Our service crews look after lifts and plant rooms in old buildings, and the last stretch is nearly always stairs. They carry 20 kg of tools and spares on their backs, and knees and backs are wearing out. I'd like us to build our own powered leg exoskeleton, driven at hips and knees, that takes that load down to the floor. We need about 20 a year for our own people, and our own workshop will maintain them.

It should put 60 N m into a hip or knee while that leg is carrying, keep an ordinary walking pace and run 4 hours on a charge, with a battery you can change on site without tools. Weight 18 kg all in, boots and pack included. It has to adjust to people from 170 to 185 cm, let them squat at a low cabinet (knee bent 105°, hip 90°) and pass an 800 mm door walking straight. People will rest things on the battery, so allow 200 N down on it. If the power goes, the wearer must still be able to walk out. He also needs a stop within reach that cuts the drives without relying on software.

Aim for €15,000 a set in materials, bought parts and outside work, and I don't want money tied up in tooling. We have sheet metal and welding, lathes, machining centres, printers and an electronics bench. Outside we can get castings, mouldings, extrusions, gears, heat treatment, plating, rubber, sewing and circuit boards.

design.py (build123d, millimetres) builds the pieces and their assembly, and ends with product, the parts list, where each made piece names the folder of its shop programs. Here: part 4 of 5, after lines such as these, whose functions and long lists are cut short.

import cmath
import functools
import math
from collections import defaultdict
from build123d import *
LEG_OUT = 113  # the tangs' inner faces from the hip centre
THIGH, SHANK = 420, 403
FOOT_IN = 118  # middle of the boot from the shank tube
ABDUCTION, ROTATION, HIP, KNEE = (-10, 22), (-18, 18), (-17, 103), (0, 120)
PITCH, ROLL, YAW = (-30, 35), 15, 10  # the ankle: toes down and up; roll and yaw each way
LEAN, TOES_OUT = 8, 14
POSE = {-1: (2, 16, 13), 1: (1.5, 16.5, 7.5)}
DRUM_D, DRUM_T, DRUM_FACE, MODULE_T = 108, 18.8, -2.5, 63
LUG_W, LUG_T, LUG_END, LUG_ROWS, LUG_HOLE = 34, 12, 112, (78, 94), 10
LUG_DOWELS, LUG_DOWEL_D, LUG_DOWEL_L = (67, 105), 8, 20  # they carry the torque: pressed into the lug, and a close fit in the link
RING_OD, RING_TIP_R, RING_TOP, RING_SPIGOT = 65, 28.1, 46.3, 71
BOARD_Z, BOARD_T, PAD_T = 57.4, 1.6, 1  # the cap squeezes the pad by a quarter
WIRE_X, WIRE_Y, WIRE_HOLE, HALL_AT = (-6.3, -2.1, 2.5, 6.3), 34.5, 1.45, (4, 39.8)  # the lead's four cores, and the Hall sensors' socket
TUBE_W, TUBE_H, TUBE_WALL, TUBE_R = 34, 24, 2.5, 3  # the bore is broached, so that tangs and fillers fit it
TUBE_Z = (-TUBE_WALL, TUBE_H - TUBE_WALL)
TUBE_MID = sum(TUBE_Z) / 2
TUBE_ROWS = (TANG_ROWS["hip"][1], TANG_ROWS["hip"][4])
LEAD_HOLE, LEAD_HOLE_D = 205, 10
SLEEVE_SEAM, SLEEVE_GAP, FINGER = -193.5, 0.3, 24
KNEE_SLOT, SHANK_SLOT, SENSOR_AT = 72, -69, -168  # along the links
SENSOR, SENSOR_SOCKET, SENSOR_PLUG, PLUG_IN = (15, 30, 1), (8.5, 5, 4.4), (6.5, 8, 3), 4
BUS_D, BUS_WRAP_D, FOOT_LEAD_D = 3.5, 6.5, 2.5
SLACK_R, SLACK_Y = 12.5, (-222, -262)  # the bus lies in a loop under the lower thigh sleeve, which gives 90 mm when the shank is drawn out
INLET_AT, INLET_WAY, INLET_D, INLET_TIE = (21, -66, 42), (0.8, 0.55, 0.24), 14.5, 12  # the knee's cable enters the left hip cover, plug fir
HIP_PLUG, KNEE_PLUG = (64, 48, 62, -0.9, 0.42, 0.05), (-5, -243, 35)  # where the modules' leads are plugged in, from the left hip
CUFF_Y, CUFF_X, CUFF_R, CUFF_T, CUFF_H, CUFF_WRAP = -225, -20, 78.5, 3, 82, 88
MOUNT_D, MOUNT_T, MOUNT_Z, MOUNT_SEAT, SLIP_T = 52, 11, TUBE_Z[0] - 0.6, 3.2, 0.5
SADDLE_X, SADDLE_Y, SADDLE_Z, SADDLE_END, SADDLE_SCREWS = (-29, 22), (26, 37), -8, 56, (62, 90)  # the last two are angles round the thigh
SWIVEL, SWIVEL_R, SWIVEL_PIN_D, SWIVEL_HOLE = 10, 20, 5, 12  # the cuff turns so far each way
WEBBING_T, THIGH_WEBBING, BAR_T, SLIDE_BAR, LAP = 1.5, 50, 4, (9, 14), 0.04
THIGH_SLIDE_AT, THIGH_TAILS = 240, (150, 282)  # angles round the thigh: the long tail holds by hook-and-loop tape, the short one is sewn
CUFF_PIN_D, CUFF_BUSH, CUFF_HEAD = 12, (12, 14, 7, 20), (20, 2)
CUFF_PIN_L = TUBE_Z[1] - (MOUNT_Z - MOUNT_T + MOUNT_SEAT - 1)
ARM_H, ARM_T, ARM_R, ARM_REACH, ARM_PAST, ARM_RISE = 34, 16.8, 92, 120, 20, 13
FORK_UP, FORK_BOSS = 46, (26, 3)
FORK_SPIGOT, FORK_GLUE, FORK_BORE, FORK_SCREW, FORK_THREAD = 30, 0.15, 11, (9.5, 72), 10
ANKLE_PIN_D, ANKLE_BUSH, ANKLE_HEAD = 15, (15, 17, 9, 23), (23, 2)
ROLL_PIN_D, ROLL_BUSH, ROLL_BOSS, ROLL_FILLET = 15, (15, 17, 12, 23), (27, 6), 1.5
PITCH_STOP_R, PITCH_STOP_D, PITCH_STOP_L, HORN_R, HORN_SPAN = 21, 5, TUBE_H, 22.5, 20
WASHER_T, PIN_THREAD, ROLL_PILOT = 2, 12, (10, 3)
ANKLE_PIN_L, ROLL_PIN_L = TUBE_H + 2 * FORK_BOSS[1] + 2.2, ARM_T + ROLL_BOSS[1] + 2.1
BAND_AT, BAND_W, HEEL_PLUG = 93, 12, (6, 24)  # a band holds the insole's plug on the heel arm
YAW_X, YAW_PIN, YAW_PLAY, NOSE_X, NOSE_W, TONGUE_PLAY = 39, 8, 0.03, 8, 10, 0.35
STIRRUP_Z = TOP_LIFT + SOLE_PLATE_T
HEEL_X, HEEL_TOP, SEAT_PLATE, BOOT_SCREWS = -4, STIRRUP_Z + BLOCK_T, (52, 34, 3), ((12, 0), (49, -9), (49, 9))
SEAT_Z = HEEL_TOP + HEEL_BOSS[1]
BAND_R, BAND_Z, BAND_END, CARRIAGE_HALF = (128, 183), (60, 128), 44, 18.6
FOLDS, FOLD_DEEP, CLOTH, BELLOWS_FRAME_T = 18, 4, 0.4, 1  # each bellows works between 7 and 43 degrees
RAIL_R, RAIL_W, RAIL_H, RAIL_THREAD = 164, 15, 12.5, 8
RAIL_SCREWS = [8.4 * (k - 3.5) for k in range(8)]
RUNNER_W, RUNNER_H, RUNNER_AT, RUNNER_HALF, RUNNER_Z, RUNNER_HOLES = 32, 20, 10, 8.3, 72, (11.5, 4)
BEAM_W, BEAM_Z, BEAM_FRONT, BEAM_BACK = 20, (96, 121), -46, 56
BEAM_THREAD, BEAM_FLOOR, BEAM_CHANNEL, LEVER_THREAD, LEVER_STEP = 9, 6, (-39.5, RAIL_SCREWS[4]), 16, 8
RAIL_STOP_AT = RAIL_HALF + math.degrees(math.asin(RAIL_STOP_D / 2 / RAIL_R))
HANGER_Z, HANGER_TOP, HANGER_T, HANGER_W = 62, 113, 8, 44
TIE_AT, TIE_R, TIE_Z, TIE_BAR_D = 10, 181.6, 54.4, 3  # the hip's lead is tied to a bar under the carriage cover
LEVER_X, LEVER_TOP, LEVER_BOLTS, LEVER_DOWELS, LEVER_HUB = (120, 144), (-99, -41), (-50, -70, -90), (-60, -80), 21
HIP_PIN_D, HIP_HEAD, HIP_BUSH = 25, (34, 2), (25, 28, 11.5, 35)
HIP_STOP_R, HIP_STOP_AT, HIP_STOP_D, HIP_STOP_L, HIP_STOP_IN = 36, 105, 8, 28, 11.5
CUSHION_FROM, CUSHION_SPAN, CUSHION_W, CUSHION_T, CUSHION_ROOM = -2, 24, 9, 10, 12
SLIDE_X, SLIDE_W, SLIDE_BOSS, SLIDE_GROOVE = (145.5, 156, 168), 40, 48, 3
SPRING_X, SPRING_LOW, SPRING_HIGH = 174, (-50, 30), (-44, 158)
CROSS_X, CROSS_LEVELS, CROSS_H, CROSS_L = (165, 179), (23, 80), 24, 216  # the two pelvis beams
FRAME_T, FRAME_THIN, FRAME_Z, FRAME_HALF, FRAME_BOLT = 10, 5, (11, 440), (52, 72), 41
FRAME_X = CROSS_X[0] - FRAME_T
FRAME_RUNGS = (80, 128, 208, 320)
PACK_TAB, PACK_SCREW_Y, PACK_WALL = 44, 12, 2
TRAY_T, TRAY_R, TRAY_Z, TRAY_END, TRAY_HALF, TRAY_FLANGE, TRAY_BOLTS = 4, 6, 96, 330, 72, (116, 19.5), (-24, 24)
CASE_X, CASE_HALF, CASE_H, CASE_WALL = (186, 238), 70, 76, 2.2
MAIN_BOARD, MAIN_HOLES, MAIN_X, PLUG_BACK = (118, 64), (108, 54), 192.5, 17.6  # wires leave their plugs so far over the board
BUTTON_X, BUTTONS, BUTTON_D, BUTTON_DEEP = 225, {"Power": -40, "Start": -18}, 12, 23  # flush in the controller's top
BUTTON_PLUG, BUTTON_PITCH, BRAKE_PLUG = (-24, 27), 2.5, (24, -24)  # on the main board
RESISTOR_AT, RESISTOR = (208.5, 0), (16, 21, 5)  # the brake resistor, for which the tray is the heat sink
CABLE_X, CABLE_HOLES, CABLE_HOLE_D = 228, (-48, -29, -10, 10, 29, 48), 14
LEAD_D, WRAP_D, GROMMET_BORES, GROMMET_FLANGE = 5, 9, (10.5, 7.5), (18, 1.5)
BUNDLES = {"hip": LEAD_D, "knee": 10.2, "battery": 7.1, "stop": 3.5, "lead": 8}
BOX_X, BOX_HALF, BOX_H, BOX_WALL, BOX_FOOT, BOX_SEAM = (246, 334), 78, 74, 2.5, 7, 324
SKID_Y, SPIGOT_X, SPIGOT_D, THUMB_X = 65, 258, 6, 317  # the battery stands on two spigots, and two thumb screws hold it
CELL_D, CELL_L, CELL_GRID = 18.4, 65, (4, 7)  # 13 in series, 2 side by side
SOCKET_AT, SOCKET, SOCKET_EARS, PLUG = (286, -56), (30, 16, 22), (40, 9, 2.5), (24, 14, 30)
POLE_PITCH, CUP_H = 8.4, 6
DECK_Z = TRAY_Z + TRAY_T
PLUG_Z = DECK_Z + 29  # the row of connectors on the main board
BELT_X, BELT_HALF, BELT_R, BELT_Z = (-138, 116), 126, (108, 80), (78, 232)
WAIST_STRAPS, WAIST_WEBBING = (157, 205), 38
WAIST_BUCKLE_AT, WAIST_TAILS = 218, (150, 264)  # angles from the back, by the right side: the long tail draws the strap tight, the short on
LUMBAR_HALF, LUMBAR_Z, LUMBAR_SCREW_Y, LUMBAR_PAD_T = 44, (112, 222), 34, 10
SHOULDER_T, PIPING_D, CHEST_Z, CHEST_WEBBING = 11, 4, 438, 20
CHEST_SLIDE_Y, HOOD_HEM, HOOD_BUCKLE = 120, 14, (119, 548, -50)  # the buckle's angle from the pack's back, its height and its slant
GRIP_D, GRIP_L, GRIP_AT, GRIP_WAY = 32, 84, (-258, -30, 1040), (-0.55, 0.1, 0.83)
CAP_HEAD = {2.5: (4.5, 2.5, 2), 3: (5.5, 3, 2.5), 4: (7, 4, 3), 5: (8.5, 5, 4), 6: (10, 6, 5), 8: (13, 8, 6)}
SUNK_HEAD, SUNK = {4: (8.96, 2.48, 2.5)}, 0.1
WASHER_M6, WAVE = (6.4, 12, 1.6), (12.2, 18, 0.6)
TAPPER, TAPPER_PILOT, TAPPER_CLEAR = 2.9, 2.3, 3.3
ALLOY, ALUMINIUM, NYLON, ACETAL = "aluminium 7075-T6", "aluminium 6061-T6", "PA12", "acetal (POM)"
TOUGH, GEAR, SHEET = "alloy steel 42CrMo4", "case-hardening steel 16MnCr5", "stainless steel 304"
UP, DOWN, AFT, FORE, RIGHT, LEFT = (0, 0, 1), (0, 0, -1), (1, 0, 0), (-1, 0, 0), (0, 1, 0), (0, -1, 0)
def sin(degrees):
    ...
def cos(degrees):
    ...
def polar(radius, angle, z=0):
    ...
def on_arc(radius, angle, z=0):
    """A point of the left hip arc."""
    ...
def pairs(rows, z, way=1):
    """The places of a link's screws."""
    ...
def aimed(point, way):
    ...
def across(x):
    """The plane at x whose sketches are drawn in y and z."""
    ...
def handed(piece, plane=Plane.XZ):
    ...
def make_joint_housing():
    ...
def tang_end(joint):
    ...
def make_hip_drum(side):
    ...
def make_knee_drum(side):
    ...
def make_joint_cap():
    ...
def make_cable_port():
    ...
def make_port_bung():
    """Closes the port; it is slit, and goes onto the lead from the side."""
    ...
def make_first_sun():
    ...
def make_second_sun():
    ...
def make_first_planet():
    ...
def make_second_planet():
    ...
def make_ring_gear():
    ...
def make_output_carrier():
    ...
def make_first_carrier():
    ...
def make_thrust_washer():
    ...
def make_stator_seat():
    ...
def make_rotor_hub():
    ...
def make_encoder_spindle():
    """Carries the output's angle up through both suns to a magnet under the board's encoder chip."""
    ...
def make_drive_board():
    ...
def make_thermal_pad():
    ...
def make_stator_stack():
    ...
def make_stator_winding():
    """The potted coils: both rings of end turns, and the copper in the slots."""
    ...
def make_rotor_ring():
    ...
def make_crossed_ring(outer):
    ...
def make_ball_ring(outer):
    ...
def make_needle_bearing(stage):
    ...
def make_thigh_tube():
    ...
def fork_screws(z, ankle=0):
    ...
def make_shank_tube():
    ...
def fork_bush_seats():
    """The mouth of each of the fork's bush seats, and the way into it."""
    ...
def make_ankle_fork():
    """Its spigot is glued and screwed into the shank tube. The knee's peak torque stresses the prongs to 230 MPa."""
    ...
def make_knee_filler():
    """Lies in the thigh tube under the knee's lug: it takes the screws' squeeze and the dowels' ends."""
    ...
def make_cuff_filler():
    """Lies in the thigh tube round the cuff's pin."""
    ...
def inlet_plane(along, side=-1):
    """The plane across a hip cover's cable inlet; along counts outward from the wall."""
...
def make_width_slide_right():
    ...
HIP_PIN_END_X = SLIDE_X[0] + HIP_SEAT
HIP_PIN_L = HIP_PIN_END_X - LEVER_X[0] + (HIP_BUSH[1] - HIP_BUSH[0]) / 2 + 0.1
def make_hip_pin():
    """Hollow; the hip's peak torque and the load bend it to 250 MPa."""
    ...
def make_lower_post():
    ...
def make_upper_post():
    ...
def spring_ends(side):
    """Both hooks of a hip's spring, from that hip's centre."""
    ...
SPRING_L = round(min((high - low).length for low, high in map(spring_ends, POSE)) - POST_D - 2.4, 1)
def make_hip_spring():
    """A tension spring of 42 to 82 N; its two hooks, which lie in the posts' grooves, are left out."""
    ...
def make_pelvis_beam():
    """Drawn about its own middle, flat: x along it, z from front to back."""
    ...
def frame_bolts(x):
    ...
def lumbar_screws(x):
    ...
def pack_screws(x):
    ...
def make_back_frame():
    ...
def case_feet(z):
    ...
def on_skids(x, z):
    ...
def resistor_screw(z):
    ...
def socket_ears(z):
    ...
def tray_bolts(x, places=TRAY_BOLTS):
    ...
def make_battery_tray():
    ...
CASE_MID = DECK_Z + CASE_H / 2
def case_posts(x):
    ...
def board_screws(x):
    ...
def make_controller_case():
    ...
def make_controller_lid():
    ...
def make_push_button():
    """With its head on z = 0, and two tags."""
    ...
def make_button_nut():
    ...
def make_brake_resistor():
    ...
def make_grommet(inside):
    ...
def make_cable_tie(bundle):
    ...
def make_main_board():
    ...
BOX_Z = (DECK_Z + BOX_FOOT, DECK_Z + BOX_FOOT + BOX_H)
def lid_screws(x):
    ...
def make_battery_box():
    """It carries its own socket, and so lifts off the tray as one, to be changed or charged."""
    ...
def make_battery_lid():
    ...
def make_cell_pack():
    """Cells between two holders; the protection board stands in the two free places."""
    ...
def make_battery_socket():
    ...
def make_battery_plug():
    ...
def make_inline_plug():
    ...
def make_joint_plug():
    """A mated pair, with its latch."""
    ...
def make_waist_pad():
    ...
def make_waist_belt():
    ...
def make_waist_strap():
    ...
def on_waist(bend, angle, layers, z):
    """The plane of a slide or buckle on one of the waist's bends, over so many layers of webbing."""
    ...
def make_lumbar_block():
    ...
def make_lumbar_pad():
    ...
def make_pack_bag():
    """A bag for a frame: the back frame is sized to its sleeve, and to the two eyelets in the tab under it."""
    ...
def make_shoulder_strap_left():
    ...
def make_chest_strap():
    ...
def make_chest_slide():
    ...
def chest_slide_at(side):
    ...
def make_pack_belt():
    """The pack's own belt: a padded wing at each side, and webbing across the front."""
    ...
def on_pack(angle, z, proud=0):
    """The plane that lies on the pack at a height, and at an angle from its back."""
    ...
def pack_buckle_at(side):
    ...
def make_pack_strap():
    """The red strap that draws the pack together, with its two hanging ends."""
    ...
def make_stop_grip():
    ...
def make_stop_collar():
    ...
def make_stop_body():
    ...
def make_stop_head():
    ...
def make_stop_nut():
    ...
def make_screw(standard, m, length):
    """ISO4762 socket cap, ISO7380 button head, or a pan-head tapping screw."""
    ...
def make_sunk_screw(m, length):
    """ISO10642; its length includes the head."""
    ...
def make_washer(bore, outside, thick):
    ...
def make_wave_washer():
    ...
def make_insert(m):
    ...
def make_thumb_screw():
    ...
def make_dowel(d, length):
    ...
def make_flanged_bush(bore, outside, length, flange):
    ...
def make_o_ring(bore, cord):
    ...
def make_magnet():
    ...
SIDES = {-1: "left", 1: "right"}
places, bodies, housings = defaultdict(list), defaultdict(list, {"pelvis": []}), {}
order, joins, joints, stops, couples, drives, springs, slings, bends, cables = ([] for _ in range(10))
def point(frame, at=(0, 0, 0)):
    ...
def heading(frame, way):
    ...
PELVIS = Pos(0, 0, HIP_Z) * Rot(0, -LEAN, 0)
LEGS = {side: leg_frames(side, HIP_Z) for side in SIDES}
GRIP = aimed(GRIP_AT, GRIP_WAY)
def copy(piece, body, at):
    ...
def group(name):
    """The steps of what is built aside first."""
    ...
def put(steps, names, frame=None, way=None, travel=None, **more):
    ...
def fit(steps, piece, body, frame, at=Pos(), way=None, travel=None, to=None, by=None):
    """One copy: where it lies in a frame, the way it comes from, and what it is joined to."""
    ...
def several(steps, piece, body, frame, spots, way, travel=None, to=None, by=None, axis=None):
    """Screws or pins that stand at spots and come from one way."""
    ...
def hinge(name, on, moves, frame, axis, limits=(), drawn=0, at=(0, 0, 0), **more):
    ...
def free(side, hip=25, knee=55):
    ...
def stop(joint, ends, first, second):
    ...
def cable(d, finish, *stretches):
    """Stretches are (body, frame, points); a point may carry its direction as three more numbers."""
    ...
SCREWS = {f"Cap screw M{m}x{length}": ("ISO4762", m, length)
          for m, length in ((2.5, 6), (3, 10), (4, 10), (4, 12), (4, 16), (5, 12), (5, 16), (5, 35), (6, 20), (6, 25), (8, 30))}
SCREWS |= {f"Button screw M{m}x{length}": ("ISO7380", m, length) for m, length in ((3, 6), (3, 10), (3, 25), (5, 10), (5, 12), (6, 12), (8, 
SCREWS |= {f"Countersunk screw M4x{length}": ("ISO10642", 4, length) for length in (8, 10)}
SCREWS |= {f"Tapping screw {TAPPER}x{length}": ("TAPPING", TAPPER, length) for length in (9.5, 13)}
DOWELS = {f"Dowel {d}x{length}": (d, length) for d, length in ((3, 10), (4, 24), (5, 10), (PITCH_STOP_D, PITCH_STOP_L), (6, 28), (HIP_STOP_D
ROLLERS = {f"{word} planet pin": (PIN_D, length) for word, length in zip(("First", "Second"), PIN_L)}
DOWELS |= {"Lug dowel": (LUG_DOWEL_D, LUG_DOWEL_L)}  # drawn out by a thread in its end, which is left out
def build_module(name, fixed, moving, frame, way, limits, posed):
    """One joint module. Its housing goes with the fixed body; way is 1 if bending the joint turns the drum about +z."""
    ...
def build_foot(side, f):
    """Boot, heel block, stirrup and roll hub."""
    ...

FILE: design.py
def build_arc(side, f):
    """The arc with its guide, bellows and hanger, on the abduction lever."""
    word, arc = SIDES[side], f["arc"]
    on_arc_body, riding = f"{word} hip arc", f"{word} hip carriage"
    at = lambda angle: Rot(0, 0, 90 + 90 * side - side * angle)  # a symmetric piece, set round the arc
    spot = lambda p: (p[0], -side * p[1], p[2])
    flip = Pos() if side < 0 else Pos(0, 0, 2 * BAND_MID[1]) * Rot(180, 0, 0)
    slid_on = lambda angle: {"frame": arc, "way": DOWN, "travel": 30, "turn": {"at": point(arc), "axis": heading(arc, UP), "angle": side * angle}}
    rail_stop = lambda way: several(steps, "Dowel 6x28", on_arc_body, arc, [spot(on_arc(RAIL_R, way * RAIL_STOP_AT, BEAM_Z[0] + 9.5))], DOWN, 14, beam, "press")[0]
    frames = {}
    for end, angles, on in (("Front", (-BAND_END, TOES_OUT - CARRIAGE_HALF), (on_arc_body, riding)), ("Rear", (TOES_OUT + CARRIAGE_HALF, BAND_END), (riding, on_arc_body))):
        steps = group(f"{word} {end.lower()} bellows")
        bellows = fit(steps, f"{end} bellows", on_arc_body, arc * flip)
        slings.append([bellows, on_arc_body, riding])
        frames[end] = [fit(steps, "Bellows frame", body, arc * flip * radial(angle, *BAND_MID).location, Pos(0, 0, shift), way, 6, bellows, "glue")
                       for angle, body, shift, way in zip(angles, on, (-BELLOWS_FRAME_T, 0), (UP, DOWN))]
    steps = group(on_arc_body)
    beam = fit(steps, f"Arc beam {word}", on_arc_body, arc)
    flange = put(steps, copy("Bellows flange", on_arc_body, arc * at(FLANGE_AT)), **slid_on(100))
    on_flange = lambda out: [spot(on_arc(BEAM_R[1] + FLANGE_WALL + out, FLANGE_AT, sum(BEAM_Z) / 2))]
    several(steps, "Washer M6", on_arc_body, arc, on_flange(0), spot(on_arc(1, FLANGE_AT)), 10)
    several(steps, "Button screw M6x12", on_arc_body, arc, on_flange(WASHER_M6[2]), spot(on_arc(1, FLANGE_AT)), 20)
    pins = [rail_stop(1)]
    put(steps, f"@{word} rear bellows", **slid_on(95))
    guide = [copy("Guide rail", on_arc_body, arc * at(0)), *(copy("Guide runner", riding, arc * at(TOES_OUT + way * RUNNER_AT)) for way in (-1, 1))]
    put(steps, guide, **slid_on(8))
    pins.insert(0, rail_stop(-1))
    several(steps, "Cap screw M5x12", on_arc_body, arc, [spot(on_arc(RAIL_R, angle, BEAM_Z[0] + BEAM_FLOOR)) for angle in RAIL_SCREWS], UP, 36)
    seat = arc * at(TOES_OUT)
    fit(steps, "Hip hanger", riding, seat, Pos(), DOWN, 60)
    several(steps, "Cap screw M4x16", riding, seat, [p for way in (-1, 1) for p in runner_screws(HANGER_Z, way * RUNNER_AT)], DOWN)
    cover = fit(steps, "Carriage cover", riding, seat, Pos(), UP, 75)
    several(steps, "Cap screw M3x10", riding, seat, cover_screws(HANGER_TOP + 4), UP, 32)
    tie = put(steps, copy("Tie for the hip lead", riding, seat * radial(-side * TIE_AT, TIE_R, TIE_Z).location), in_place="tied")
    joins.append([tie, cover, "tie"])
    put(steps, f"@{word} front bellows", **slid_on(48))
    ahead = spot(tuple(radial(BEAM_FRONT).z_dir))
    nose = fit(steps, f"Arc nose {word}", on_arc_body, arc, Pos(), ahead, 12)
    several(steps, "Cap screw M4x12", on_arc_body, arc, [Vector(spot(on_arc(RAIL_R, BEAM_FRONT, sum(BEAM_Z) / 2))) + Vector(ahead) * 5], ahead, 24)
    # the bellows' frames hold by double-sided tape, and so come off
    joins.extend([frame, other, "glue"] for frame, other in zip(frames["Front"] + frames["Rear"], (nose, cover, cover, flange)))

    steps = group(f"{word} lever")
    lever = fit(steps, f"Abduction lever {word}", on_arc_body, arc)
    for x, way in zip(LEVER_X, (FORE, AFT)):
        several(steps, "Hip bush", on_arc_body, arc, [(x, 0, 0)], way, 12, lever, "press")
    several(steps, "Lower spring post", on_arc_body, arc, [spot((LEVER_X[1], *SPRING_LOW))], AFT, 14, lever, "press")
    several(steps, "Dowel 5x10", on_arc_body, arc, [spot(p) for p in lever_bolts(BEAM_Z[0] - 5, LEVER_DOWELS)], UP, 8, lever, "press")
    pocket = LEVER_X[0] + LEVER_STEP
    buffer = fit(steps, "Hip buffer", on_arc_body, arc, (across(pocket) if side < 0 else Plane((pocket + CUSHION_T, 0, 0), LEFT, FORE)).location, FORE, 20, lever, "glue")
    steps = group(f"{word} slide")
    slide = fit(steps, f"Width slide {word}", "pelvis", f["centre"])
    several(steps, "Upper spring post", "pelvis", f["centre"], [spot((SLIDE_X[2], *SPRING_HIGH))], AFT, 14, slide, "press")
    pin, = several(steps, f"Dowel {HIP_STOP_D}x{HIP_STOP_L}", "pelvis", f["centre"], [spot((SLIDE_X[0] + HIP_STOP_IN, *polar(HIP_STOP_R, HIP_STOP_AT)[:2]))], FORE, 14, slide, "press")
    bends.append([buffer, pin])
    put(steps, f"@{word} lever", arc, FORE, 60)
    several(steps, "Hip pin", "pelvis", f["centre"], [(HIP_PIN_END_X - HIP_PIN_L, 0, 0)], FORE, 50, slide, "press", AFT)
    several(steps, "Button screw M8x12", "pelvis", f["centre"], [(SLIDE_X[2], 0, 0)], AFT)
    low, high = spring_ends(side)
    spring = put(steps, copy("Hip spring", "pelvis", f["centre"] * aimed((low + high) / 2, high - low) * Pos(0, 0, -SPRING_L / 2)), arc, AFT, 20)
    springs.append({"copy": spring, "from": [on_arc_body, point(f["centre"], low)], "to": ["pelvis", point(f["centre"], high)]})
    put(steps, f"@{on_arc_body}", arc, UP, 70)
    several(steps, "Cap screw M8x30", on_arc_body, arc, [spot(p) for p in lever_bolts(BEAM_Z[1] - CAP_HEAD[8][1] - 0.5)], UP, 42)

    name = f"{word} hip abduction"
    stop(name, hinge(name, "pelvis", on_arc_body, arc, (side, 0, 0), ABDUCTION, POSE[side][0], (sum(LEVER_X) / 2, 0, 0), **free(side, 70, 75)), lever, pin)
    name = f"{word} hip rotation"
    for end, runner, pin in zip(hinge(name, on_arc_body, riding, arc, (0, 0, -side), ROTATION, TOES_OUT, (0, 0, BEAM_Z[0]), **free(side)), guide[1:], pins):
        stop(name, [end], runner, pin)


def build_cuff(side, cuff):
    """The mount on its pin, and the shell with its strap."""
    word = SIDES[side]
    thigh, turning = f"{word} thigh", f"{word} cuff"
    steps = group(f"{word} thigh strap")
    out = from_thigh(THIGH_SLIDE_AT)
    slide = fit(steps, "Thigh slide", turning, cuff, Plane(THIGH_PLANE.origin + out * (CUFF_R + CUFF_T + WEBBING_T), Vector(RIGHT).cross(out), out).location)
    strap = put(steps, copy("Thigh strap", turning, cuff), in_place="threaded")
    joins.append([slide, strap, "sew"])
    steps = group(f"{word} cuff mount")
    mount = fit(steps, "Cuff mount", turning, cuff)
    several(steps, "Cuff bush", turning, cuff, [(0, 0, MOUNT_Z - MOUNT_T + MOUNT_SEAT)], DOWN, 12, mount, "press")
    pin, = several(steps, "Dowel 5x10", turning, cuff, [(0, side * SWIVEL_R, -10.2)], UP, 10, mount, "press")
    several(steps, "Cuff pin", thigh, cuff, [(0, 0, TUBE_Z[1] - CUFF_PIN_L)], DOWN, 40, axis=UP)
    fit(steps, "Slip washer", turning, cuff, Pos(0, 0, MOUNT_Z), UP, 30)
    wave = fit(steps, "Wave washer", thigh, cuff, Pos(0, 0, MOUNT_Z), UP, 30)
    steps = group(turning)
    shell = fit(steps, "Cuff shell", turning, cuff)
    put(steps, f"@{word} thigh strap", cuff, RIGHT, CUFF_H)
    joins.append([strap, shell, "glue"])  # hook-and-loop tape
    return shell, pin, [wave, mount]


def build_leg(side, f):
    word = SIDES[side]
    riding, thigh, shank = f"{word} hip carriage", f"{word} thigh", f"{word} shank"
    build_module(f"{word} hip", riding, thigh, f["hip"], side, HIP, POSE[side][1])
    build_module(f"{word} knee", thigh, shank, f["knee"], -side, KNEE, POSE[side][2])
    arm, roll_stop, stirrup, heel_block = build_foot(side, f)

    cuff = f["thigh"] * Pos(0, CUFF_Y, 0) * Rot(0, 0, 90 + 90 * side)
    shell, swivel_stop, swivel_friction = build_cuff(side, cuff)

    ankle = f["shank"] * Pos(0, -SHANK, 0)
    steps = group(f"{word} fork")
    fork = fit(steps, "Ankle fork", shank, ankle)
    for mouth, way in fork_bush_seats():
        several(steps, "Ankle bush", shank, ankle, [mouth], tuple(-Vector(way)), 12, fork, "press")
    pitch_stop, = several(steps, f"Dowel {PITCH_STOP_D}x{PITCH_STOP_L}", shank, ankle, [(0, PITCH_STOP_R, TUBE_Z[0])], DOWN, 24, fork, "press", UP)

    steps = group(f"{word} hip cover")
    cover = fit(steps, f"Hip cover {word}", thigh, f["thigh"])
    tie = put(steps, copy("Tie for the knee cable", thigh, f["thigh"] * inlet_plane(-INLET_TIE, side).location), in_place="tied")
    joins.append([tie, cover, "tie"])

    steps = group(f"{word} leg")
    upper = fit(steps, "Thigh tube", thigh, f["thigh"])
    put(steps, f"@{word} hip", f["thigh"], RIGHT, tang_end("hip"))
    several(steps, "Button screw M5x10", thigh, f["thigh"], pairs(TUBE_ROWS, TUBE_Z[0], -1), DOWN)
    fit(steps, "Cuff filler", thigh, f["thigh"], Pos(0, CUFF_Y, 0), LEFT, THIGH + CUFF_Y)
    fit(steps, "Knee filler", thigh, f["knee"], Pos(), LEFT, 60)
    put(steps, f"@{word} knee", f["knee"], UP, 20)
    several(steps, "Cap screw M5x35", thigh, f["knee"], pairs(LUG_ROWS, TUBE_Z[0]), DOWN)
    several(steps, "Lug dowel", thigh, f["knee"], [(0, y, TUBE_Z[1] + LUG_T) for y in LUG_DOWELS], UP, 22, housings[f"{word} knee"], "press", DOWN)
    lower = fit(steps, "Shank tube", shank, f["shank"], Pos(), LEFT, tang_end("knee"))
    several(steps, "Button screw M5x10", shank, f["shank"], pairs(TUBE_ROWS, TUBE_Z[0], -1), DOWN)
    put(steps, f"@{word} cuff mount", cuff, DOWN, 30)
    several(steps, "Ankle washer", thigh, cuff, [(0, 0, TUBE_Z[1])], UP, 6)
    several(steps, "Button screw M6x12", thigh, cuff, [(0, 0, TUBE_Z[1] + WASHER_T)], UP)  # a key holds the pin, whose head the shell hides only now
    put(steps, f"@{word} cuff", cuff, DOWN, 30)
    for angle in SADDLE_SCREWS:
        several(steps, "Countersunk screw M4x10", f"{word} cuff", cuff, saddle_screws(angle, CUFF_R + SUNK), tuple(-from_thigh(angle)))
    fit(steps, "Cuff pad", f"{word} cuff", cuff, Pos(), RIGHT, CUFF_H, shell, "glue")
    put(steps, f"@{word} fork", ankle, LEFT, FORK_SPIGOT + 4)
    joins.append([fork, lower, "glue"])
    several(steps, "Button screw M5x10", shank, ankle, fork_screws(TUBE_Z[0]), DOWN)
    put(steps, f"@{word} ankle", ankle, LEFT, 45)
    on_arm, head = f"{word} heel arm", TUBE_MID - ANKLE_PIN_L / 2
    several(steps, "Ankle pin", on_arm, ankle, [(0, 0, head)], DOWN, ANKLE_PIN_L + 4, arm, "press", UP)
    several(steps, "Ankle washer", on_arm, ankle, [(0, 0, head + ANKLE_PIN_L)], UP, 6)
    several(steps, "Button screw M6x12", on_arm, ankle, [(0, 0, head + ANKLE_PIN_L + WASHER_T)], UP)
    on_band = f["arm"] * Plane((ARM_REACH, -side * BAND_AT, 0), AFT, LEFT).location
    plug = fit(steps, "Heel plug", on_arm, on_band, Pos(0, (ARM_H + HEEL_PLUG[0]) / 2), RIGHT, 10)
    band = put(steps, copy("Heel band", on_arm, on_band), in_place="tied")
    joins.extend([band, other, "tie"] for other in (arm, plug))
    for body, frame, tube in ((thigh, f["thigh"], upper), (shank, f["shank"], lower)):
        seat = frame * Pos(0, SENSOR_AT, TUBE_Z[1])
        sensor = fit(steps, "Attitude sensor", body, seat, Pos(), UP, 8, tube, "glue")
        for tip, way in sensor_plugs():  # plugs with sprung contacts and a latch
            fit(steps, "Sensor plug", body, seat, Pos(tip) * Rot(0, 0, 90 - 90 * way[1]), way, PLUG_IN + 2, sensor, "press")
    fit(steps, "Joint plug", thigh, f["thigh"], Plane((-side * KNEE_PLUG[0], *KNEE_PLUG[1:]), AFT, LEFT).location, UP, 10)
    put(steps, f"@{word} hip cover", f["thigh"], UP, 72)
    joins.append([cover, upper, "snap"])
    for piece, body, frame, at, tube in (("Thigh sleeve", thigh, f["thigh"], Pos(0, SLEEVE_SEAM + SLEEVE_GAP, 0), upper),
                                         ("Thigh sleeve", thigh, f["thigh"], Pos(0, SLEEVE_SEAM - SLEEVE_GAP, 0) * Rot(0, 0, 180), upper), ("Knee cover", thigh, f["knee"], Pos(), upper),
                                         ("Shank cover", shank, f["shank"], Pos(), lower), ("Shank sleeve", shank, f["shank"], Pos(), lower)):
        fit(steps, piece, body, frame, at, UP, 72, tube, "snap")

    name = f"{word} cuff swivel"
    stop(name, hinge(name, thigh, f"{word} cuff", cuff, UP, (-SWIVEL, SWIVEL), holds_by=swivel_friction), swivel_stop, upper)
    name = f"{word} ankle pitch"
    stop(name, hinge(name, shank, f"{word} heel arm", f["ankle"], RIGHT, PITCH, f["pitch"], holds_by="hand", **free(side)), arm, pitch_stop)
    name = f"{word} ankle roll"
    stop(name, hinge(name, f"{word} heel arm", f"{word} stirrup", f["roll"], AFT, (-ROLL, ROLL), f["rolled"], (ARM_REACH, 0, 0), **free(side)), arm, roll_stop)
    name = f"{word} ankle yaw"
    stop(name, hinge(name, f"{word} stirrup", f"{word} foot", f["foot"], UP, (-YAW, YAW), 0, (YAW_X, 0, STIRRUP_Z), **free(side)), heel_block, stirrup)


def build_back():
    on, p, upright = "pelvis", PELVIS, lambda x, z=0: Plane((x, 0, z), RIGHT, AFT).location
    steps = group("controller")
    case = fit(steps, "Controller case", on, p)
    several(steps, "Insert M3", on, p, board_screws(MAIN_X), AFT, 55, case, "press")
    several(steps, "Insert M3", on, p, case_posts(CASE_X[1]), AFT, 6, case, "press")
    fit(steps, "Main board", on, p, upright(MAIN_X, CASE_MID), AFT, 60)
    several(steps, "Button screw M3x6", on, p, board_screws(MAIN_X + BOARD_T), AFT, 55)
    for word, y in BUTTONS.items():
        fit(steps, f"{word} button", on, p, Pos(BUTTON_X, y, DECK_Z + CASE_H), UP, BUTTON_DEEP + 4)
        nut = copy(f"{word} button nut", on, p * Pos(BUTTON_X, y, DECK_Z + CASE_H - CASE_WALL))
        put(steps, nut, path=[[BUTTON_DEEP * v for v in heading(p, way)] for way in (DOWN, AFT)])
    steps = group("battery")
    box = fit(steps, "Battery box", on, p)
    several(steps, "Insert M4", on, p, on_skids(THUMB_X, DECK_Z), DOWN, 8, box, "press")
    fit(steps, "Cell pack", on, p, Pos(sum(BOX_X) / 2, 0, BOX_Z[0] + BOX_WALL), AFT, 85)
    socket = fit(steps, "Battery socket", on, p, Pos(*SOCKET_AT, TRAY_Z), DOWN, 10)
    several(steps, f"Tapping screw {TAPPER}x9.5", on, p, socket_ears(TRAY_Z - SOCKET_EARS[2]), DOWN)
    fit(steps, "Battery lid", on, p, Pos(), AFT, 12)
    several(steps, f"Tapping screw {TAPPER}x13", on, p, lid_screws(BOX_SEAM + 4), AFT, 22)
    steps = group("tray")
    fit(steps, "Battery tray", on, p)
    fit(steps, "Brake resistor", on, p, Pos(*RESISTOR_AT, DECK_Z), UP, 8)
    several(steps, "Button screw M3x10", on, p, resistor_screw(DECK_Z + RESISTOR[2]), UP)
    for piece, places in (("Large grommet", CABLE_HOLES[:2] + CABLE_HOLES[4:]), ("Small grommet", CABLE_HOLES[2:4])):
        several(steps, piece, on, p, [(CABLE_X, y, TRAY_Z) for y in places], DOWN, 10, axis=UP)
    for y, bundle in zip(CABLE_HOLES, ("hip", "knee", "battery", "stop", "knee", "hip")):  # each cable is tied off above its grommet
        fit(steps, f"Tie for the {bundle} cable", on, p, Pos(CABLE_X, y, DECK_Z + 4.4) * Rot(0, 0, 180), UP, 6)
    put(steps, "@controller", p, UP, 12)
    several(steps, f"Tapping screw {TAPPER}x13", on, p, case_feet(TRAY_Z), DOWN)
    straps = []
    for z, slides in zip(WAIST_STRAPS, ([(3, 180, 2)], [(3, 168, 2), (1, 302, 1)])):
        steps = group(f"waist strap at {z}")
        buckle = fit(steps, "Waist buckle", on, p * on_waist(0, WAIST_BUCKLE_AT, 0, z))
        straps.append(put(steps, copy("Waist strap", on, p * Pos(0, 0, z)), in_place="threaded"))
        joins.append([buckle, straps[-1], "sew"])
        for slide in slides:
            fit(steps, "Waist slide", on, p * on_waist(*slide, z), Pos(), UP, 10, straps[-1], "sew")
    steps = group("belt")
    lumbar = fit(steps, "Lumbar block", on, p)
    several(steps, "Insert M6", on, p, lumbar_screws(FRAME_X), AFT, 14, lumbar, "press")
    for z in WAIST_STRAPS:
        put(steps, f"@waist strap at {z}", p, FORE, 10)
    belt = fit(steps, "Waist belt", on, p, Pos(0, 0, sum(BELT_Z) / 2), UP, 160)
    joins.extend([belt, other, "sew"] for other in (lumbar, *straps))
    pad = fit(steps, "Waist pad", on, p, Pos(0, 0, sum(BELT_Z) / 2), UP, 160, belt, "sew")
    fit(steps, "Lumbar pad", on, p, upright(BELT_X[1] - LUMBAR_PAD_T, sum(LUMBAR_Z) / 2), FORE, 12, pad, "glue")

    fit(order, "Back frame", on, p, upright(FRAME_X))
    for z in CROSS_LEVELS:
        fit(order, "Pelvis beam", on, p, upright(CROSS_X[0], z), AFT, 10)
    several(order, "Cap screw M6x20", on, p, frame_bolts(CROSS_X[1]), AFT)
    for side, f in LEGS.items():
        word = SIDES[side]
        put(order, f"@{word} slide", p, (0, side, 0), 60)
        several(order, "Washer M6", on, f["centre"], slide_screws(CROSS_X[1]), AFT, 6)
        several(order, "Cap screw M6x25", on, f["centre"], slide_screws(CROSS_X[1] + WASHER_M6[2]), AFT)
        put(order, f"@{word} leg", f["hip"], LEFT, 60)
        several(order, "Cap screw M5x16", f"{word} hip carriage", f["hip"], pairs(LUG_ROWS, TUBE_Z[1] - HANGER_T), DOWN)
        several(order, "Lug dowel", f"{word} hip carriage", f["hip"], [(0, y, TUBE_Z[1] - HANGER_T) for y in LUG_DOWELS], DOWN, 45, housings[f"{word} hip"], "press", UP)
    put(order, "@belt", p, FORE, 10)
    several(order, "Cap screw M6x20", on, p, lumbar_screws(CROSS_X[0]), AFT)
    put(order, "@tray", p, AFT, 15)
    several(order, "Button screw M5x12", on, p, tray_bolts(CROSS_X[1] + TRAY_T), AFT)
    fit(order, "Controller lid", on, p, Pos(), AFT, 8)  # once the cables are plugged in
    several(order, "Button screw M3x6", on, p, case_posts(CASE_X[1] + 2.5), AFT)
    put(order, "@battery", p, UP, 40)
    several(order, "Thumb screw", on, p, on_skids(THUMB_X, TRAY_Z), DOWN, 14)
    fit(order, "Battery plug", on, p, Pos(*SOCKET_AT, TRAY_Z), DOWN, 14, socket, "press")  # a plug with sprung contacts and a latch
    pack = [copy(piece, on, p) for piece in ("Pack bag", "Shoulder strap left", "Shoulder strap right", "Chest strap", "Pack belt", "Pack strap")]
    pack.append(copy("Chest buckle", on, p * Plane((-83, 8, CHEST_Z), LEFT, FORE).location))
    pack += [copy("Chest slide", on, p * chest_slide_at(side)) for side in SIDES]
    pack.append(copy("Pack belt buckle", on, p * Plane((-135.6, -34, 267), (0.15, -1, 0), (-1, -0.15, 0)).location))
    pack += [copy("Pack buckle", on, p * pack_buckle_at(side)) for side in SIDES]
    pack.append(copy("Pack buckle", on, p * on_pack(*HOOD_BUCKLE[:2]).location * Rot(0, 0, 90 + HOOD_BUCKLE[2])))
    put(order, pack, p, UP, FRAME_Z[1] - FRAME_RUNGS[2] + 20)
    several(order, "Button screw M5x10", on, p, pack_screws(CROSS_X[0] + PACK_WALL), AFT)

    grip = GRIP
    steps = group("stop")
    collar = fit(steps, "Stop collar", on, grip)
    put(steps, [copy(piece, on, grip) for piece in ("Stop body", "Stop head")], grip, UP, 40)
    fit(steps, "Stop nut", on, grip, Pos(), DOWN, 36)
    fit(steps, "Tie for the stop cable", on, grip, Pos(0, 0, 10.4 - GRIP_L), DOWN, 6)
    fit(steps, "Stop grip", on, grip, Pos(), DOWN, 76, collar, "glue")
    put(order, "@stop", grip, UP, 10)


def from_board(hole, beside=0):
    """From a connector of the main board, through its plug, and down through a hole of the tray."""
    y, bend = hole + beside, CABLE_X - MAIN_X - BOARD_T - PLUG_BACK
    return [(MAIN_X + 2, y, PLUG_Z, *AFT), (CABLE_X - bend, y, PLUG_Z, *AFT), (CABLE_X, y, PLUG_Z - bend, *DOWN), (CABLE_X, y, 70, *DOWN)]


def lay_leg_cables(side, f):
    word, hip_hole, knee_hole = SIDES[side], CABLE_HOLES[0], CABLE_HOLES[1]
    riding, thigh, shank = f"{word} hip carriage", f"{word} thigh", f"{word} shank"
    link = lambda points: [(-side * p[0], *p[1:3], *((-side * p[3], *p[4:]) if p[3:] else ())) for p in points]  # drawn for the left leg
    back = lambda points: [(p[0], -side * p[1], p[2], *((p[3], -side * p[4], p[5]) if p[3:] else ())) for p in points]
    over, under = ((0, SENSOR_AT + y + way[1] * SENSOR_PLUG[1], TUBE_Z[1] + z, *LEFT) for (_, y, z), way in sensor_plugs())  # the ends of a sensor's two plugs
    into_port = [(0, WIRE_Y + 0.5, MODULE_T, *DOWN), (0, WIRE_Y + 0.5, BOARD_Z + BOARD_T, *DOWN)]
    # each module has a short lead of its own, which ends in a plug; from the tray to that plug, the hip's cable lies in spiral wrap
    cable(LEAD_D, "black plastic", ("pelvis", PELVIS, back(from_board(hip_hole))))
    cable(WRAP_D, "#9aa1ab plastic", ("pelvis", PELVIS, back([from_board(hip_hole)[-1], (217, -60, 5), (190, -100, -60), (164, -160, -92), (148, -212, -70)])),
          (riding, f["hip"], link([(112, -14, 68), (98, 24, 64), (*Vector(HIP_PLUG[:3]) - Vector(HIP_PLUG[3:]).normalized() * 12.5, *HIP_PLUG[3:])])))
    tied = (TIE_R * sin(TIE_AT), TIE_Z - 1.5, TIE_R * cos(TIE_AT) - LEG_OUT, -cos(TIE_AT), 0, sin(TIE_AT))
    cable(LEAD_D, "black plastic", (riding, f["hip"], link([HIP_PLUG, tied, (11, 45, 77, -0.75, -0.65, 0), *into_port])))
    (at, way), = [(p[:3], p[3:]) for p in link([HIP_PLUG])]
    put(order, copy("Joint plug", riding, f["hip"] * aimed(at, way)), f["hip"], UP, 20)

    inlet, way = Vector(INLET_AT), Vector(INLET_WAY)
    for beside, colour in ((-2.6, "#9aa1ab plastic"), (2.6, "#8fb9c4 plastic")):  # the knee's supply, and the sensors' bus
        lift = Vector(0, 0, beside)
        loop = [(215, -36 + beside, 5), (170, -60 + beside, -45), (112, -120 + beside, -72), (98, -192, -112 + beside), (100, -262, -122 + beside)]
        inside = [(76, -104, 124 + beside), (68, -62, 104 + beside), (*(inlet + way * 24 + lift), *-way), (*(inlet - way * INLET_TIE + lift), *-way), (beside, -100, 38, 0, -1, -0.1)]
        start = [("pelvis", PELVIS, back(from_board(knee_hole, beside) + loop)), (thigh, f["thigh"], link(inside))]
        if beside < 0:
            supply = [(beside, 135, 36, *LEFT), (beside, 104, 42), (beside, KNEE_SLOT, 65, 0, -0.7, 0.7), (0, 50, 78, *LEFT), *into_port]
            cable(LEAD_D, colour, *start, (thigh, f["thigh"], link([(beside, -130, 36, *LEFT), (*KNEE_PLUG, *LEFT)])), (thigh, f["knee"], link(supply)))
            continue
        cable(LEAD_D, colour, *start, (thigh, f["thigh"], link([over])))
        (high, low), flat, crossed = SLACK_Y, TUBE_Z[1] + 4.5, TUBE_Z[1] + 4.7 + BUS_D
        slack = [(SLACK_R, high, flat, *LEFT), (SLACK_R, low, flat, *LEFT), (0, low - SLACK_R, flat, *FORE), (-SLACK_R, low, flat, *RIGHT), (-SLACK_R, high, flat + 1, *RIGHT),
                 (0, high + SLACK_R, crossed, *AFT), (SLACK_R, high, crossed, *LEFT), (SLACK_R, low + 10, crossed, *LEFT)]
        above, below_knee = (beside + 0.8, 104, 42, 0, -1, 0.4), (0, -104, 37, 0, -1, -0.45)  # between these the bus lies in spiral wrap
        cable(BUS_D, colour, (thigh, f["thigh"], link([under, *slack])), (thigh, f["knee"], link([(beside + 0.8, 135, 36, *LEFT), above])))
        cable(BUS_WRAP_D, colour, (thigh, f["knee"], link([above, (beside, KNEE_SLOT, 65, 0, -0.8, 0.6), (9, 36, 77), (11, 0, 78)])),
              (shank, f["shank"], link([(7, -40, 75), (0, SHANK_SLOT, 62, 0, -0.8, -0.6), below_knee])))
        cable(BUS_D, colour, (shank, f["shank"], link([below_knee, over])))

    bend = lambda angle, out, z: (ARM_BEND[0] + (ARM_R + out) * sin(angle), ARM_BEND[1] - (ARM_R + out) * cos(angle), z)
    into_band, out_of_band = ((ARM_REACH, BAND_AT + way * HEEL_PLUG[1] / 2, (ARM_H + HEEL_PLUG[0]) / 2, *RIGHT) for way in (-1, 1))
    cable(FOOT_LEAD_D, "black rubber",  # its bow round the heel arm is the slack for the ankle's pitch
          (shank, f["shank"], link([under, (0, -LEAD_HOLE, TUBE_Z[1] - 1, 0, -0.75, -0.65), (0, -25 - LEAD_HOLE, TUBE_MID, *LEFT),
                                    (0, FORK_UP + 6 - SHANK, TUBE_MID, *LEFT), (9, FORK_UP - 3 - SHANK, TUBE_MID, *AFT), (TUBE_W / 2, FORK_UP - 4 - SHANK, TUBE_MID, 1, -0.2, 0)])),
          (f"{word} heel arm", f["arm"], back([bend(12, 11, 22), bend(30, 12, 19), bend(48, 10, 19), bend(68, 5, 20), into_band])))
    cable(FOOT_LEAD_D, "black rubber", (f"{word} heel arm", f["arm"], back([out_of_band, (ARM_REACH - 2, FOOT_IN + 2, 38, -0.2, 0, 1)])),
          (f"{word} foot", f["foot"], back([(92, 0, 176), (64, 0, 166, -0.4, 0, -1), (61, 0, 110, *DOWN), (58, 0, SEAT_Z + SEAT_PLATE[2] + 1.5, -0.3, 0, -1)])))


def lay_cables():
    for side, f in LEGS.items():
        lay_leg_cables(side, f)
    x, y = SOCKET_AT
    plug_z, board_y = TRAY_Z - 2 - SOCKET[2] - PLUG[2], 5 - CELL_GRID[1] * (CELL_D + 0.4) / 2
    for beside, colour in ((-1.8, "#a3262c plastic"), (1.8, "black plastic")):
        pole = x + math.copysign(POLE_PITCH, beside)
        cable(3.5, colour, ("pelvis", PELVIS, [(pole, board_y, BOX_Z[0] + 36, 0, 0.5, -1), (pole, y, BOX_Z[0] + 8, *DOWN), (pole, y, TRAY_Z + CUP_H, *DOWN)]))
        cable(3.5, colour, ("pelvis", PELVIS, from_board(CABLE_HOLES[2], beside) + [(212, -14 + beside, -10), (214, -24 + beside, -62), (234, -38 + beside, -120), (268, -48 + beside, -135),
                                                                                  (301, y + beside, -112, 0.6, 0, 0.8), (315, y + beside, -54, *UP), (297, y + beside, -5), (pole, y, plug_z, *UP)]))
    lead = [(205, 4, 0), (186, -10, -52), (204, -24, -96), (250, -34, -114), (292, -40, -94), (298, -42, -60, -0.2, 0, 1)]
    cable(3.5, "#cfcabf plastic", ("pelvis", PELVIS, from_board(CABLE_HOLES[3]) + lead))
    cable(3.5, "black rubber", ("pelvis", PELVIS, [lead[-1], (284, -43, -30, -1, -0.2, 0), (258, -75, -80), (215, -130, -136), (161, -190, -207), (91, -250, -277), (18, -290, -299),
                                                   (-37, -305, -279), (-84, -300, -219), (-133, -270, -175), (-179, -225, -147), (-211, -140, -68), (-206, -66, 20)]),
          ("pelvis", GRIP, [(0, 0, -GRIP_L, *UP), (0, 0, -34, *UP)]))
    for piece, at, way in (("Inline plug", (301, y, -112), (0.6, 0, 0.8)), ("Inline plug", (315, y, -54), UP), ("Cord plug", lead[-1][:3], lead[-1][3:])):
        put(order, copy(piece, "pelvis", PELVIS * aimed(at, way)), PELVIS, AFT, 20)
    on_board = lambda y, z: [(MAIN_X + 2, y, CASE_MID + z, *AFT), (MAIN_X + 9, y, CASE_MID + z, *AFT)]
    tags = [y + beside for y in BUTTONS.values() for beside in (-2.5, 2.5)]
    for k, tag in enumerate(tags):
        tip = DECK_Z + CASE_H - BUTTON_DEEP
        cable(1.2, "blue plastic", ("pelvis", PELVIS, on_board(BUTTON_PLUG[0] + BUTTON_PITCH * (k - 1.5), BUTTON_PLUG[1]) + [(212, tag, tip, 0.2, 0, -1), (218.5, tag, tip - 7, *AFT), (BUTTON_X, tag, tip, *UP)]))
    for way in (-1, 1):
        x, end = RESISTOR_AT[0] + 5 * way, RESISTOR_AT[1] + RESISTOR[1] / 2 + 7
        start = on_board(BRAKE_PLUG[0] + 2 * way, BRAKE_PLUG[1])
        cable(1.6, "red plastic", ("pelvis", PELVIS, start + [(x + 2, 31, DECK_Z + 9, 0, 0.2, -1), (x, end, DECK_Z + 3.5, *LEFT)]))


def copies(piece, shape):
    return [at * shape for at in places[piece]]


if __name__ == "__main__":
    for side, frames in LEGS.items():
        build_arc(side, frames)
        build_leg(side, frames)
    build_back()
    lay_cables()
    assembly = Compound(children=[
        *copies("Joint housing", make_joint_housing()),  # Joint housing
        *copies("Hip drum left", make_hip_drum(-1)),  # Hip drum left
        *copies("Hip drum right", make_hip_drum(1)),  # Hip drum right
        *copies("Knee drum left", make_knee_drum(-1)),  # Knee drum left
        *copies("Knee drum right", make_knee_drum(1)),  # Knee drum right

        *copies("Joint cap", make_joint_cap()),  # Joint cap
        *copies("Cable port", make_cable_port()),  # Cable port
        *copies("Port bung", make_port_bung()),  # Port bung
        *copies("Output carrier", make_output_carrier()),  # Output carrier
        *copies("Ring gear", make_ring_gear()),  # Ring gear
        *copies("First carrier", make_first_carrier()),  # First carrier
        *copies("First sun", make_first_sun()),  # First sun
        *copies("Second sun", make_second_sun()),  # Second sun
        *copies("First planet", make_first_planet()),  # First planet
        *copies("Second planet", make_second_planet()),  # Second planet
        *copies("Thrust washer", make_thrust_washer()),  # Thrust washer
        *copies("Stator seat", make_stator_seat()),  # Stator seat
        *copies("Rotor hub", make_rotor_hub()),  # Rotor hub
        *copies("Encoder spindle", make_encoder_spindle()),  # Encoder spindle
        *copies("Drive board", make_drive_board()),  # Drive board
        *copies("Thermal pad", make_thermal_pad()),  # Thermal pad
        *copies("Thigh tube", make_thigh_tube()),  # Thigh tube
        *copies("Shank tube", make_shank_tube()),  # Shank tube
        *copies("Ankle fork", make_ankle_fork()),  # Ankle fork
        *copies("Knee filler", make_knee_filler()),  # Knee filler
        *copies("Cuff filler", make_cuff_filler()),  # Cuff filler
        *copies("Hip cover left", make_hip_cover_left()),  # Hip cover left
        *copies("Hip cover right", make_hip_cover_right()),  # Hip cover right
        *copies("Thigh sleeve", make_thigh_sleeve()),  # Thigh sleeve
        *copies("Knee cover", make_knee_cover()),  # Knee cover
        *copies("Shank cover", make_shank_cover()),  # Shank cover
        *copies("Shank sleeve", make_shank_sleeve()),  # Shank sleeve
        *copies("Cuff mount", make_cuff_mount()),  # Cuff mount
        *copies("Cuff pin", make_cuff_pin()),  # Cuff pin
        *copies("Slip washer", make_slip_washer()),  # Slip washer
        *copies("Cuff shell", make_cuff_shell()),  # Cuff shell
        *copies("Cuff pad", make_cuff_pad()),  # Cuff pad
        *copies("Thigh strap", make_thigh_strap()),  # Thigh strap
        *copies("Heel arm left", make_heel_arm_left()),  # Heel arm left
        *copies("Heel arm right", make_heel_arm_right()),  # Heel arm right
        *copies("Ankle pin", make_ankle_pin()),  # Ankle pin
        *copies("Roll hub", make_roll_hub()),  # Roll hub
        *copies("Ankle washer", make_ankle_washer()),  # Ankle washer
        *copies("Stirrup", make_stirrup()),  # Stirrup
        *copies("Heel block", make_heel_block()),  # Heel block
        *copies("Sole plate", make_sole_plate()),  # Sole plate
        *copies("Boot heel", make_boot_heel()),  # Boot heel
        *copies("Top lift", make_top_lift()),  # Top lift
        *copies("Seat plate", make_seat_plate()),  # Seat plate
        *copies("Yaw buffer", make_yaw_buffer()),  # Yaw buffer
        *copies("Arc beam left", make_arc_beam_left()),  # Arc beam left
        *copies("Arc beam right", make_arc_beam_right()),  # Arc beam right
        *copies("Hip hanger", make_hip_hanger()),  # Hip hanger
        *copies("Carriage cover", make_carriage_cover()),  # Carriage cover
        *copies("Arc nose left", make_arc_nose_left()),  # Arc nose left
        *copies("Arc nose right", make_arc_nose_right()),  # Arc nose right
        *copies("Bellows flange", make_bellows_flange()),  # Bellows flange
        *copies("Bellows frame", make_bellows_frame()),  # Bellows frame
        *copies("Abduction lever left", make_abduction_lever_left()),  # Abduction lever left
        *copies("Abduction lever right", make_abduction_lever_right()),  # Abduction lever right
        *copies("Width slide left", make_width_slide_left()),  # Width slide left
        *copies("Width slide right", make_width_slide_right()),  # Width slide right
        *copies("Hip pin", make_hip_pin()),  # Hip pin
        *copies("Hip buffer", make_hip_buffer()),  # Hip buffer
        *copies("Lower spring post", make_lower_post()),  # Lower spring post
        *copies("Upper spring post", make_upper_post()),  # Upper spring post
        *copies("Hip spring", make_hip_spring()),  # Hip spring
        *copies("Pelvis beam", make_pelvis_beam()),  # Pelvis beam
        *copies("Back frame", make_back_frame()),  # Back frame
        *copies("Battery tray", make_battery_tray()),  # Battery tray
        *copies("Controller case", make_controller_case()),  # Controller case
        *copies("Controller lid", make_controller_lid()),  # Controller lid
        *copies("Main board", make_main_board()),  # Main board
        *copies("Battery box", make_battery_box()),  # Battery box
        *copies("Battery lid", make_battery_lid()),  # Battery lid
        *copies("Lumbar block", make_lumbar_block()),  # Lumbar block
        *copies("Lumbar pad", make_lumbar_pad()),  # Lumbar pad
        *copies("Waist pad", make_waist_pad()),  # Waist pad
        *copies("Waist belt", make_waist_belt()),  # Waist belt
        *copies("Waist strap", make_waist_strap()),  # Waist strap
        *copies("Stop grip", make_stop_grip()),  # Stop grip
        *copies("Stop collar", make_stop_collar()),  # Stop collar
        *copies("Output bearing outer ring", make_crossed_ring(True)),  # Output bearing outer ring
        *copies("Output bearing inner ring", make_crossed_ring(False)),  # Output bearing inner ring
        *copies("Rotor bearing outer ring", make_ball_ring(True)),  # Rotor bearing outer ring
        *copies("Rotor bearing inner ring", make_ball_ring(False)),  # Rotor bearing inner ring
        *copies("First needle bearing", make_needle_bearing(0)),  # First needle bearing
        *copies("Second needle bearing", make_needle_bearing(1)),  # Second needle bearing
        *copies("Stator stack", make_stator_stack()),  # Stator stack
        *copies("Stator winding", make_stator_winding()),  # Stator winding
        *copies("Rotor ring", make_rotor_ring()),  # Rotor ring
        *copies("Encoder magnet", make_magnet()),  # Encoder magnet
        *copies("Gear seal", make_o_ring(RING_OD, 1.5)),  # Gear seal
        *copies("Cuff bush", make_flanged_bush(*CUFF_BUSH)),  # Cuff bush
        *copies("Ankle bush", make_flanged_bush(*ANKLE_BUSH)),  # Ankle bush
        *copies("Roll bush", make_flanged_bush(*ROLL_BUSH)),  # Roll bush
        *copies("Hip bush", make_flanged_bush(*HIP_BUSH)),  # Hip bush
        *copies("Guide rail", make_guide_rail()),  # Guide rail
        *copies("Guide runner", make_guide_runner()),  # Guide runner
        *copies("Front bellows", make_front_bellows()),  # Front bellows
        *copies("Rear bellows", make_rear_bellows()),  # Rear bellows
        *copies("Attitude sensor", make_attitude_sensor()),  # Attitude sensor
        *copies("Sensor plug", make_sensor_plug()),  # Sensor plug
        *copies("Heel plug", make_heel_plug()),  # Heel plug
        *copies("Heel band", make_heel_band()),  # Heel band
        *copies("Thigh slide", make_strap_slide(THIGH_WEBBING)),  # Thigh slide
        *copies("Waist slide", make_strap_slide(WAIST_WEBBING)),  # Waist slide
        *copies("Waist buckle", make_buckle(WAIST_WEBBING)),  # Waist buckle
        *copies("Boot sole left", make_boot_sole_left()),  # Boot sole left
        *copies("Boot upper left", make_boot_upper_left()),  # Boot upper left
        *copies("Boot laces left", make_boot_laces_left()),  # Boot laces left
        *copies("Insole left", make_insole_left()),  # Insole left
        *copies("Boot sole right", handed(make_boot_sole_left())),  # Boot sole right
        *copies("Boot upper right", handed(make_boot_upper_left())),  # Boot upper right
        *copies("Boot laces right", handed(make_boot_laces_left())),  # Boot laces right
        *copies("Insole right", handed(make_insole_left())),  # Insole right
        *copies("Cell pack", make_cell_pack()),  # Cell pack
        *copies("Battery socket", make_battery_socket()),  # Battery socket
        *copies("Battery plug", make_battery_plug()),  # Battery plug
        *copies("Brake resistor", make_brake_resistor()),  # Brake resistor
        *copies("Power button", make_push_button()),  # Power button
        *copies("Power button nut", make_button_nut()),  # Power button nut
        *copies("Start button", make_push_button()),  # Start button
        *copies("Start button nut", make_button_nut()),  # Start button nut
        *copies("Large grommet", make_grommet(GROMMET_BORES[0])),  # Large grommet
        *copies("Small grommet", make_grommet(GROMMET_BORES[1])),  # Small grommet
        *copies("Tie for the hip cable", make_cable_tie(BUNDLES["hip"])),  # Tie for the hip cable
        *copies("Tie for the hip lead", make_cable_tie(BUNDLES["lead"])),  # Tie for the hip lead
        *copies("Tie for the knee cable", make_cable_tie(BUNDLES["knee"])),  # Tie for the knee cable
        *copies("Tie for the battery cable", make_cable_tie(BUNDLES["battery"])),  # Tie for the battery cable
        *copies("Tie for the stop cable", make_cable_tie(BUNDLES["stop"])),  # Tie for the stop cable
        *copies("Washer M6", make_washer(*WASHER_M6)),  # Washer M6
        *copies("Wave washer", make_wave_washer()),  # Wave washer
        *copies("Insert M3", make_insert(3)),  # Insert M3
        *copies("Insert M4", make_insert(4)),  # Insert M4
        *copies("Insert M6", make_insert(6)),  # Insert M6
        *copies("Thumb screw", make_thumb_screw()),  # Thumb screw
        *copies("Inline plug", make_inline_plug()),  # Inline plug
        *copies("Cord plug", make_inline_plug()),  # Cord plug
        *copies("Joint plug", make_joint_plug()),  # Joint plug
        *copies("Pack bag", make_pack_bag()),  # Pack bag
        *copies("Shoulder strap left", make_shoulder_strap_left()),  # Shoulder strap left
        *copies("Shoulder strap right", handed(make_shoulder_strap_left())),  # Shoulder strap right
        *copies("Chest strap", make_chest_strap()),  # Chest strap
        *copies("Pack belt", make_pack_belt()),  # Pack belt
        *copies("Pack strap", make_pack_strap()),  # Pack strap
        *copies("Chest buckle", make_buckle(CHEST_WEBBING)),  # Chest buckle
        *copies("Chest slide", make_chest_slide()),  # Chest slide
        *copies("Pack belt buckle", make_buckle(WAIST_WEBBING)),  # Pack belt buckle
        *copies("Pack buckle", make_buckle(20)),  # Pack buckle
        *copies("Stop body", make_stop_body()),  # Stop body
        *copies("Stop head", make_stop_head()),  # Stop head
        *copies("Stop nut", make_stop_nut()),  # Stop nut
        *copies("Cap screw M2.5x6", make_screw(*SCREWS["Cap screw M2.5x6"])),  # Cap screw M2.5x6
        *copies("Cap screw M3x10", make_screw(*SCREWS["Cap screw M3x10"])),  # Cap screw M3x10
        *copies("Cap screw M4x10", make_screw(*SCREWS["Cap screw M4x10"])),  # Cap screw M4x10
        *copies("Cap screw M4x12", make_screw(*SCREWS["Cap screw M4x12"])),  # Cap screw M4x12
        *copies("Cap screw M4x16", make_screw(*SCREWS["Cap screw M4x16"])),  # Cap screw M4x16
        *copies("Cap screw M5x12", make_screw(*SCREWS["Cap screw M5x12"])),  # Cap screw M5x12
        *copies("Cap screw M5x16", make_screw(*SCREWS["Cap screw M5x16"])),  # Cap screw M5x16
        *copies("Cap screw M5x35", make_screw(*SCREWS["Cap screw M5x35"])),  # Cap screw M5x35
        *copies("Cap screw M6x20", make_screw(*SCREWS["Cap screw M6x20"])),  # Cap screw M6x20
        *copies("Cap screw M6x25", make_screw(*SCREWS["Cap screw M6x25"])),  # Cap screw M6x25
        *copies("Cap screw M8x30", make_screw(*SCREWS["Cap screw M8x30"])),  # Cap screw M8x30
        *copies("Button screw M3x6", make_screw(*SCREWS["Button screw M3x6"])),  # Button screw M3x6
        *copies("Button screw M3x10", make_screw(*SCREWS["Button screw M3x10"])),  # Button screw M3x10
        *copies("Button screw M3x25", make_screw(*SCREWS["Button screw M3x25"])),  # Button screw M3x25
        *copies("Button screw M5x10", make_screw(*SCREWS["Button screw M5x10"])),  # Button screw M5x10
        *copies("Button screw M5x12", make_screw(*SCREWS["Button screw M5x12"])),  # Button screw M5x12
        *copies("Button screw M6x12", make_screw(*SCREWS["Button screw M6x12"])),  # Button screw M6x12
        *copies("Button screw M8x12", make_screw(*SCREWS["Button screw M8x12"])),  # Button screw M8x12
        *copies("Countersunk screw M4x10", make_sunk_screw(*SCREWS["Countersunk screw M4x10"][1:])),  # Countersunk screw M4x10
        *copies("Countersunk screw M4x8", make_sunk_screw(*SCREWS["Countersunk screw M4x8"][1:])),  # Countersunk screw M4x8
        *copies("Tapping screw 2.9x9.5", make_screw(*SCREWS["Tapping screw 2.9x9.5"])),  # Tapping screw 2.9x9.5
        *copies("Tapping screw 2.9x13", make_screw(*SCREWS["Tapping screw 2.9x13"])),  # Tapping screw 2.9x13
        *copies("Dowel 3x10", make_dowel(*DOWELS["Dowel 3x10"])),  # Dowel 3x10
        *copies("Dowel 4x24", make_dowel(*DOWELS["Dowel 4x24"])),  # Dowel 4x24
        *copies("Dowel 5x10", make_dowel(*DOWELS["Dowel 5x10"])),  # Dowel 5x10
        *copies("Dowel 5x24", make_dowel(*DOWELS["Dowel 5x24"])),  # Dowel 5x24
        *copies("Dowel 6x28", make_dowel(*DOWELS["Dowel 6x28"])),  # Dowel 6x28
        *copies("Dowel 8x28", make_dowel(*DOWELS["Dowel 8x28"])),  # Dowel 8x28
        *copies("Dowel 8x16", make_dowel(*DOWELS["Dowel 8x16"])),  # Dowel 8x16
        *copies("First planet pin", make_dowel(*ROLLERS["First planet pin"])),  # First planet pin
        *copies("Second planet pin", make_dowel(*ROLLERS["Second planet pin"])),  # Second planet pin
        *copies("Lug dowel", make_dowel(*DOWELS["Lug dowel"])),  # Lug dowel
    ])

    OLIVE, PALE, DARK, BARE = "#7a765c anodised aluminium", "#c4bd98 anodised aluminium", "#1f2022 anodised aluminium", "aluminium"
    HARD, COVER, BLACK, GREEN, CLOTH_BLACK = "#55564f anodised aluminium", "#2b2c30 plastic", "black plastic", "#4a5738 paint", "#151517 fabric"
    STEEL, BRIGHT, LINED = "steel", "stainless steel", "mild steel strip with sintered bronze and PTFE lining"
    CROSSED = "crossed roller bearing 50 x 80 x 13, with two lip seals, 18 kN"
    MOTOR = "frameless outer-rotor torque motor 97 x 14, bore 69, 48 V, 2.7 N m at 11 A, Hall sensors and thermistor"
    GUIDE = "curved ball guide, size 15, radius 164, with two runners of 10.8 kN and 84 N m static"
    BELLOWS = f"pleated way bellows 55 x 68, {FOLDS} folds"
    STOP = "emergency stop button 16 mm, 30 mm head, twist release, 2 NC, 60 V 1 A"
    RUCKSACK = "frame rucksack 12 l with shoulder straps, chest strap and belt, sold without its frame"
    BOOT_SOLD = "laced boot, size 43, without heel"

    def made(name, material, finish):
        return {name: {"folder": name.lower().replace(" ", "_"), "material": material, "finish": finish}}

    def bought(name, sold_as, *more):
        return {name: {"bought": sold_as, **dict(zip(("material", "finish", "grams"), more))}}

    pieces = {
        **made("Joint housing", ALLOY, OLIVE),
        **made("Hip drum left", ALLOY, OLIVE),
        **made("Hip drum right", ALLOY, OLIVE),
        **made("Knee drum left", ALLOY, OLIVE),
        **made("Knee drum right", ALLOY, OLIVE),
        **made("Joint cap", ALUMINIUM, PALE),
        **made("Cable port", NYLON, BLACK),
        **made("Port bung", "rubber EPDM", "#38393c rubber"),
        **made("Output carrier", ALLOY, DARK),
        **made("Ring gear", TOUGH, STEEL),
        **made("First carrier", TOUGH, STEEL),
        **made("First sun", GEAR, STEEL),
        **made("Second sun", GEAR, STEEL),
        **made("First planet", GEAR, STEEL),
        **made("Second planet", GEAR, STEEL),
        **made("Thrust washer", "phosphor bronze", "bronze"),
        **made("Stator seat", ALLOY, BARE),
        **made("Rotor hub", ALLOY, BARE),
        **made("Encoder spindle", "brass C360", "brass"),
        **made("Drive board", "FR4", "green"),
        **made("Thermal pad", "silicone", "light blue rubber"),
        **made("Thigh tube", ALUMINIUM, OLIVE),
        **made("Shank tube", ALUMINIUM, OLIVE),
        **made("Ankle fork", ALLOY, OLIVE),
        **made("Knee filler", ALUMINIUM, BARE),
        **made("Cuff filler", ALUMINIUM, BARE),
        **made("Hip cover left", NYLON, COVER),
        **made("Hip cover right", NYLON, COVER),
        **made("Thigh sleeve", NYLON, COVER),
        **made("Knee cover", NYLON, COVER),
        **made("Shank cover", NYLON, COVER),
        **made("Shank sleeve", NYLON, COVER),
        **made("Cuff mount", ALLOY, OLIVE),
        **made("Cuff pin", TOUGH, "blackened steel"),
        **made("Slip washer", ACETAL, BLACK),
        **made("Cuff shell", ALLOY, DARK),
        **made("Cuff pad", "foam", "black foam"),
        **made("Thigh strap", "fabric", CLOTH_BLACK),
        **made("Heel arm left", ALLOY, OLIVE),
        **made("Heel arm right", ALLOY, OLIVE),
        **made("Ankle pin", TOUGH, "blackened steel"),
        **made("Roll hub", TOUGH, "blackened steel"),
        **made("Ankle washer", SHEET, BRIGHT),
        **made("Stirrup", ALLOY, HARD),
        **made("Heel block", ALLOY, HARD),
        **made("Sole plate", ALLOY, HARD),
        **made("Boot heel", NYLON, "#232323 plastic"),
        **made("Top lift", "rubber NR", "#232323 rubber"),
        **made("Seat plate", ALUMINIUM, BARE),
        **made("Yaw buffer", "rubber NR", "black rubber"),
        **made("Arc beam left", ALLOY, DARK),
        **made("Arc beam right", ALLOY, DARK),
        **made("Hip hanger", ALLOY, DARK),
        **made("Carriage cover", NYLON, COVER),
        **made("Arc nose left", NYLON, COVER),
        **made("Arc nose right", NYLON, COVER),
        **made("Bellows flange", NYLON, BLACK),
        **made("Bellows frame", "aluminium 5052-H32", BARE),
        **made("Abduction lever left", ALLOY, OLIVE),
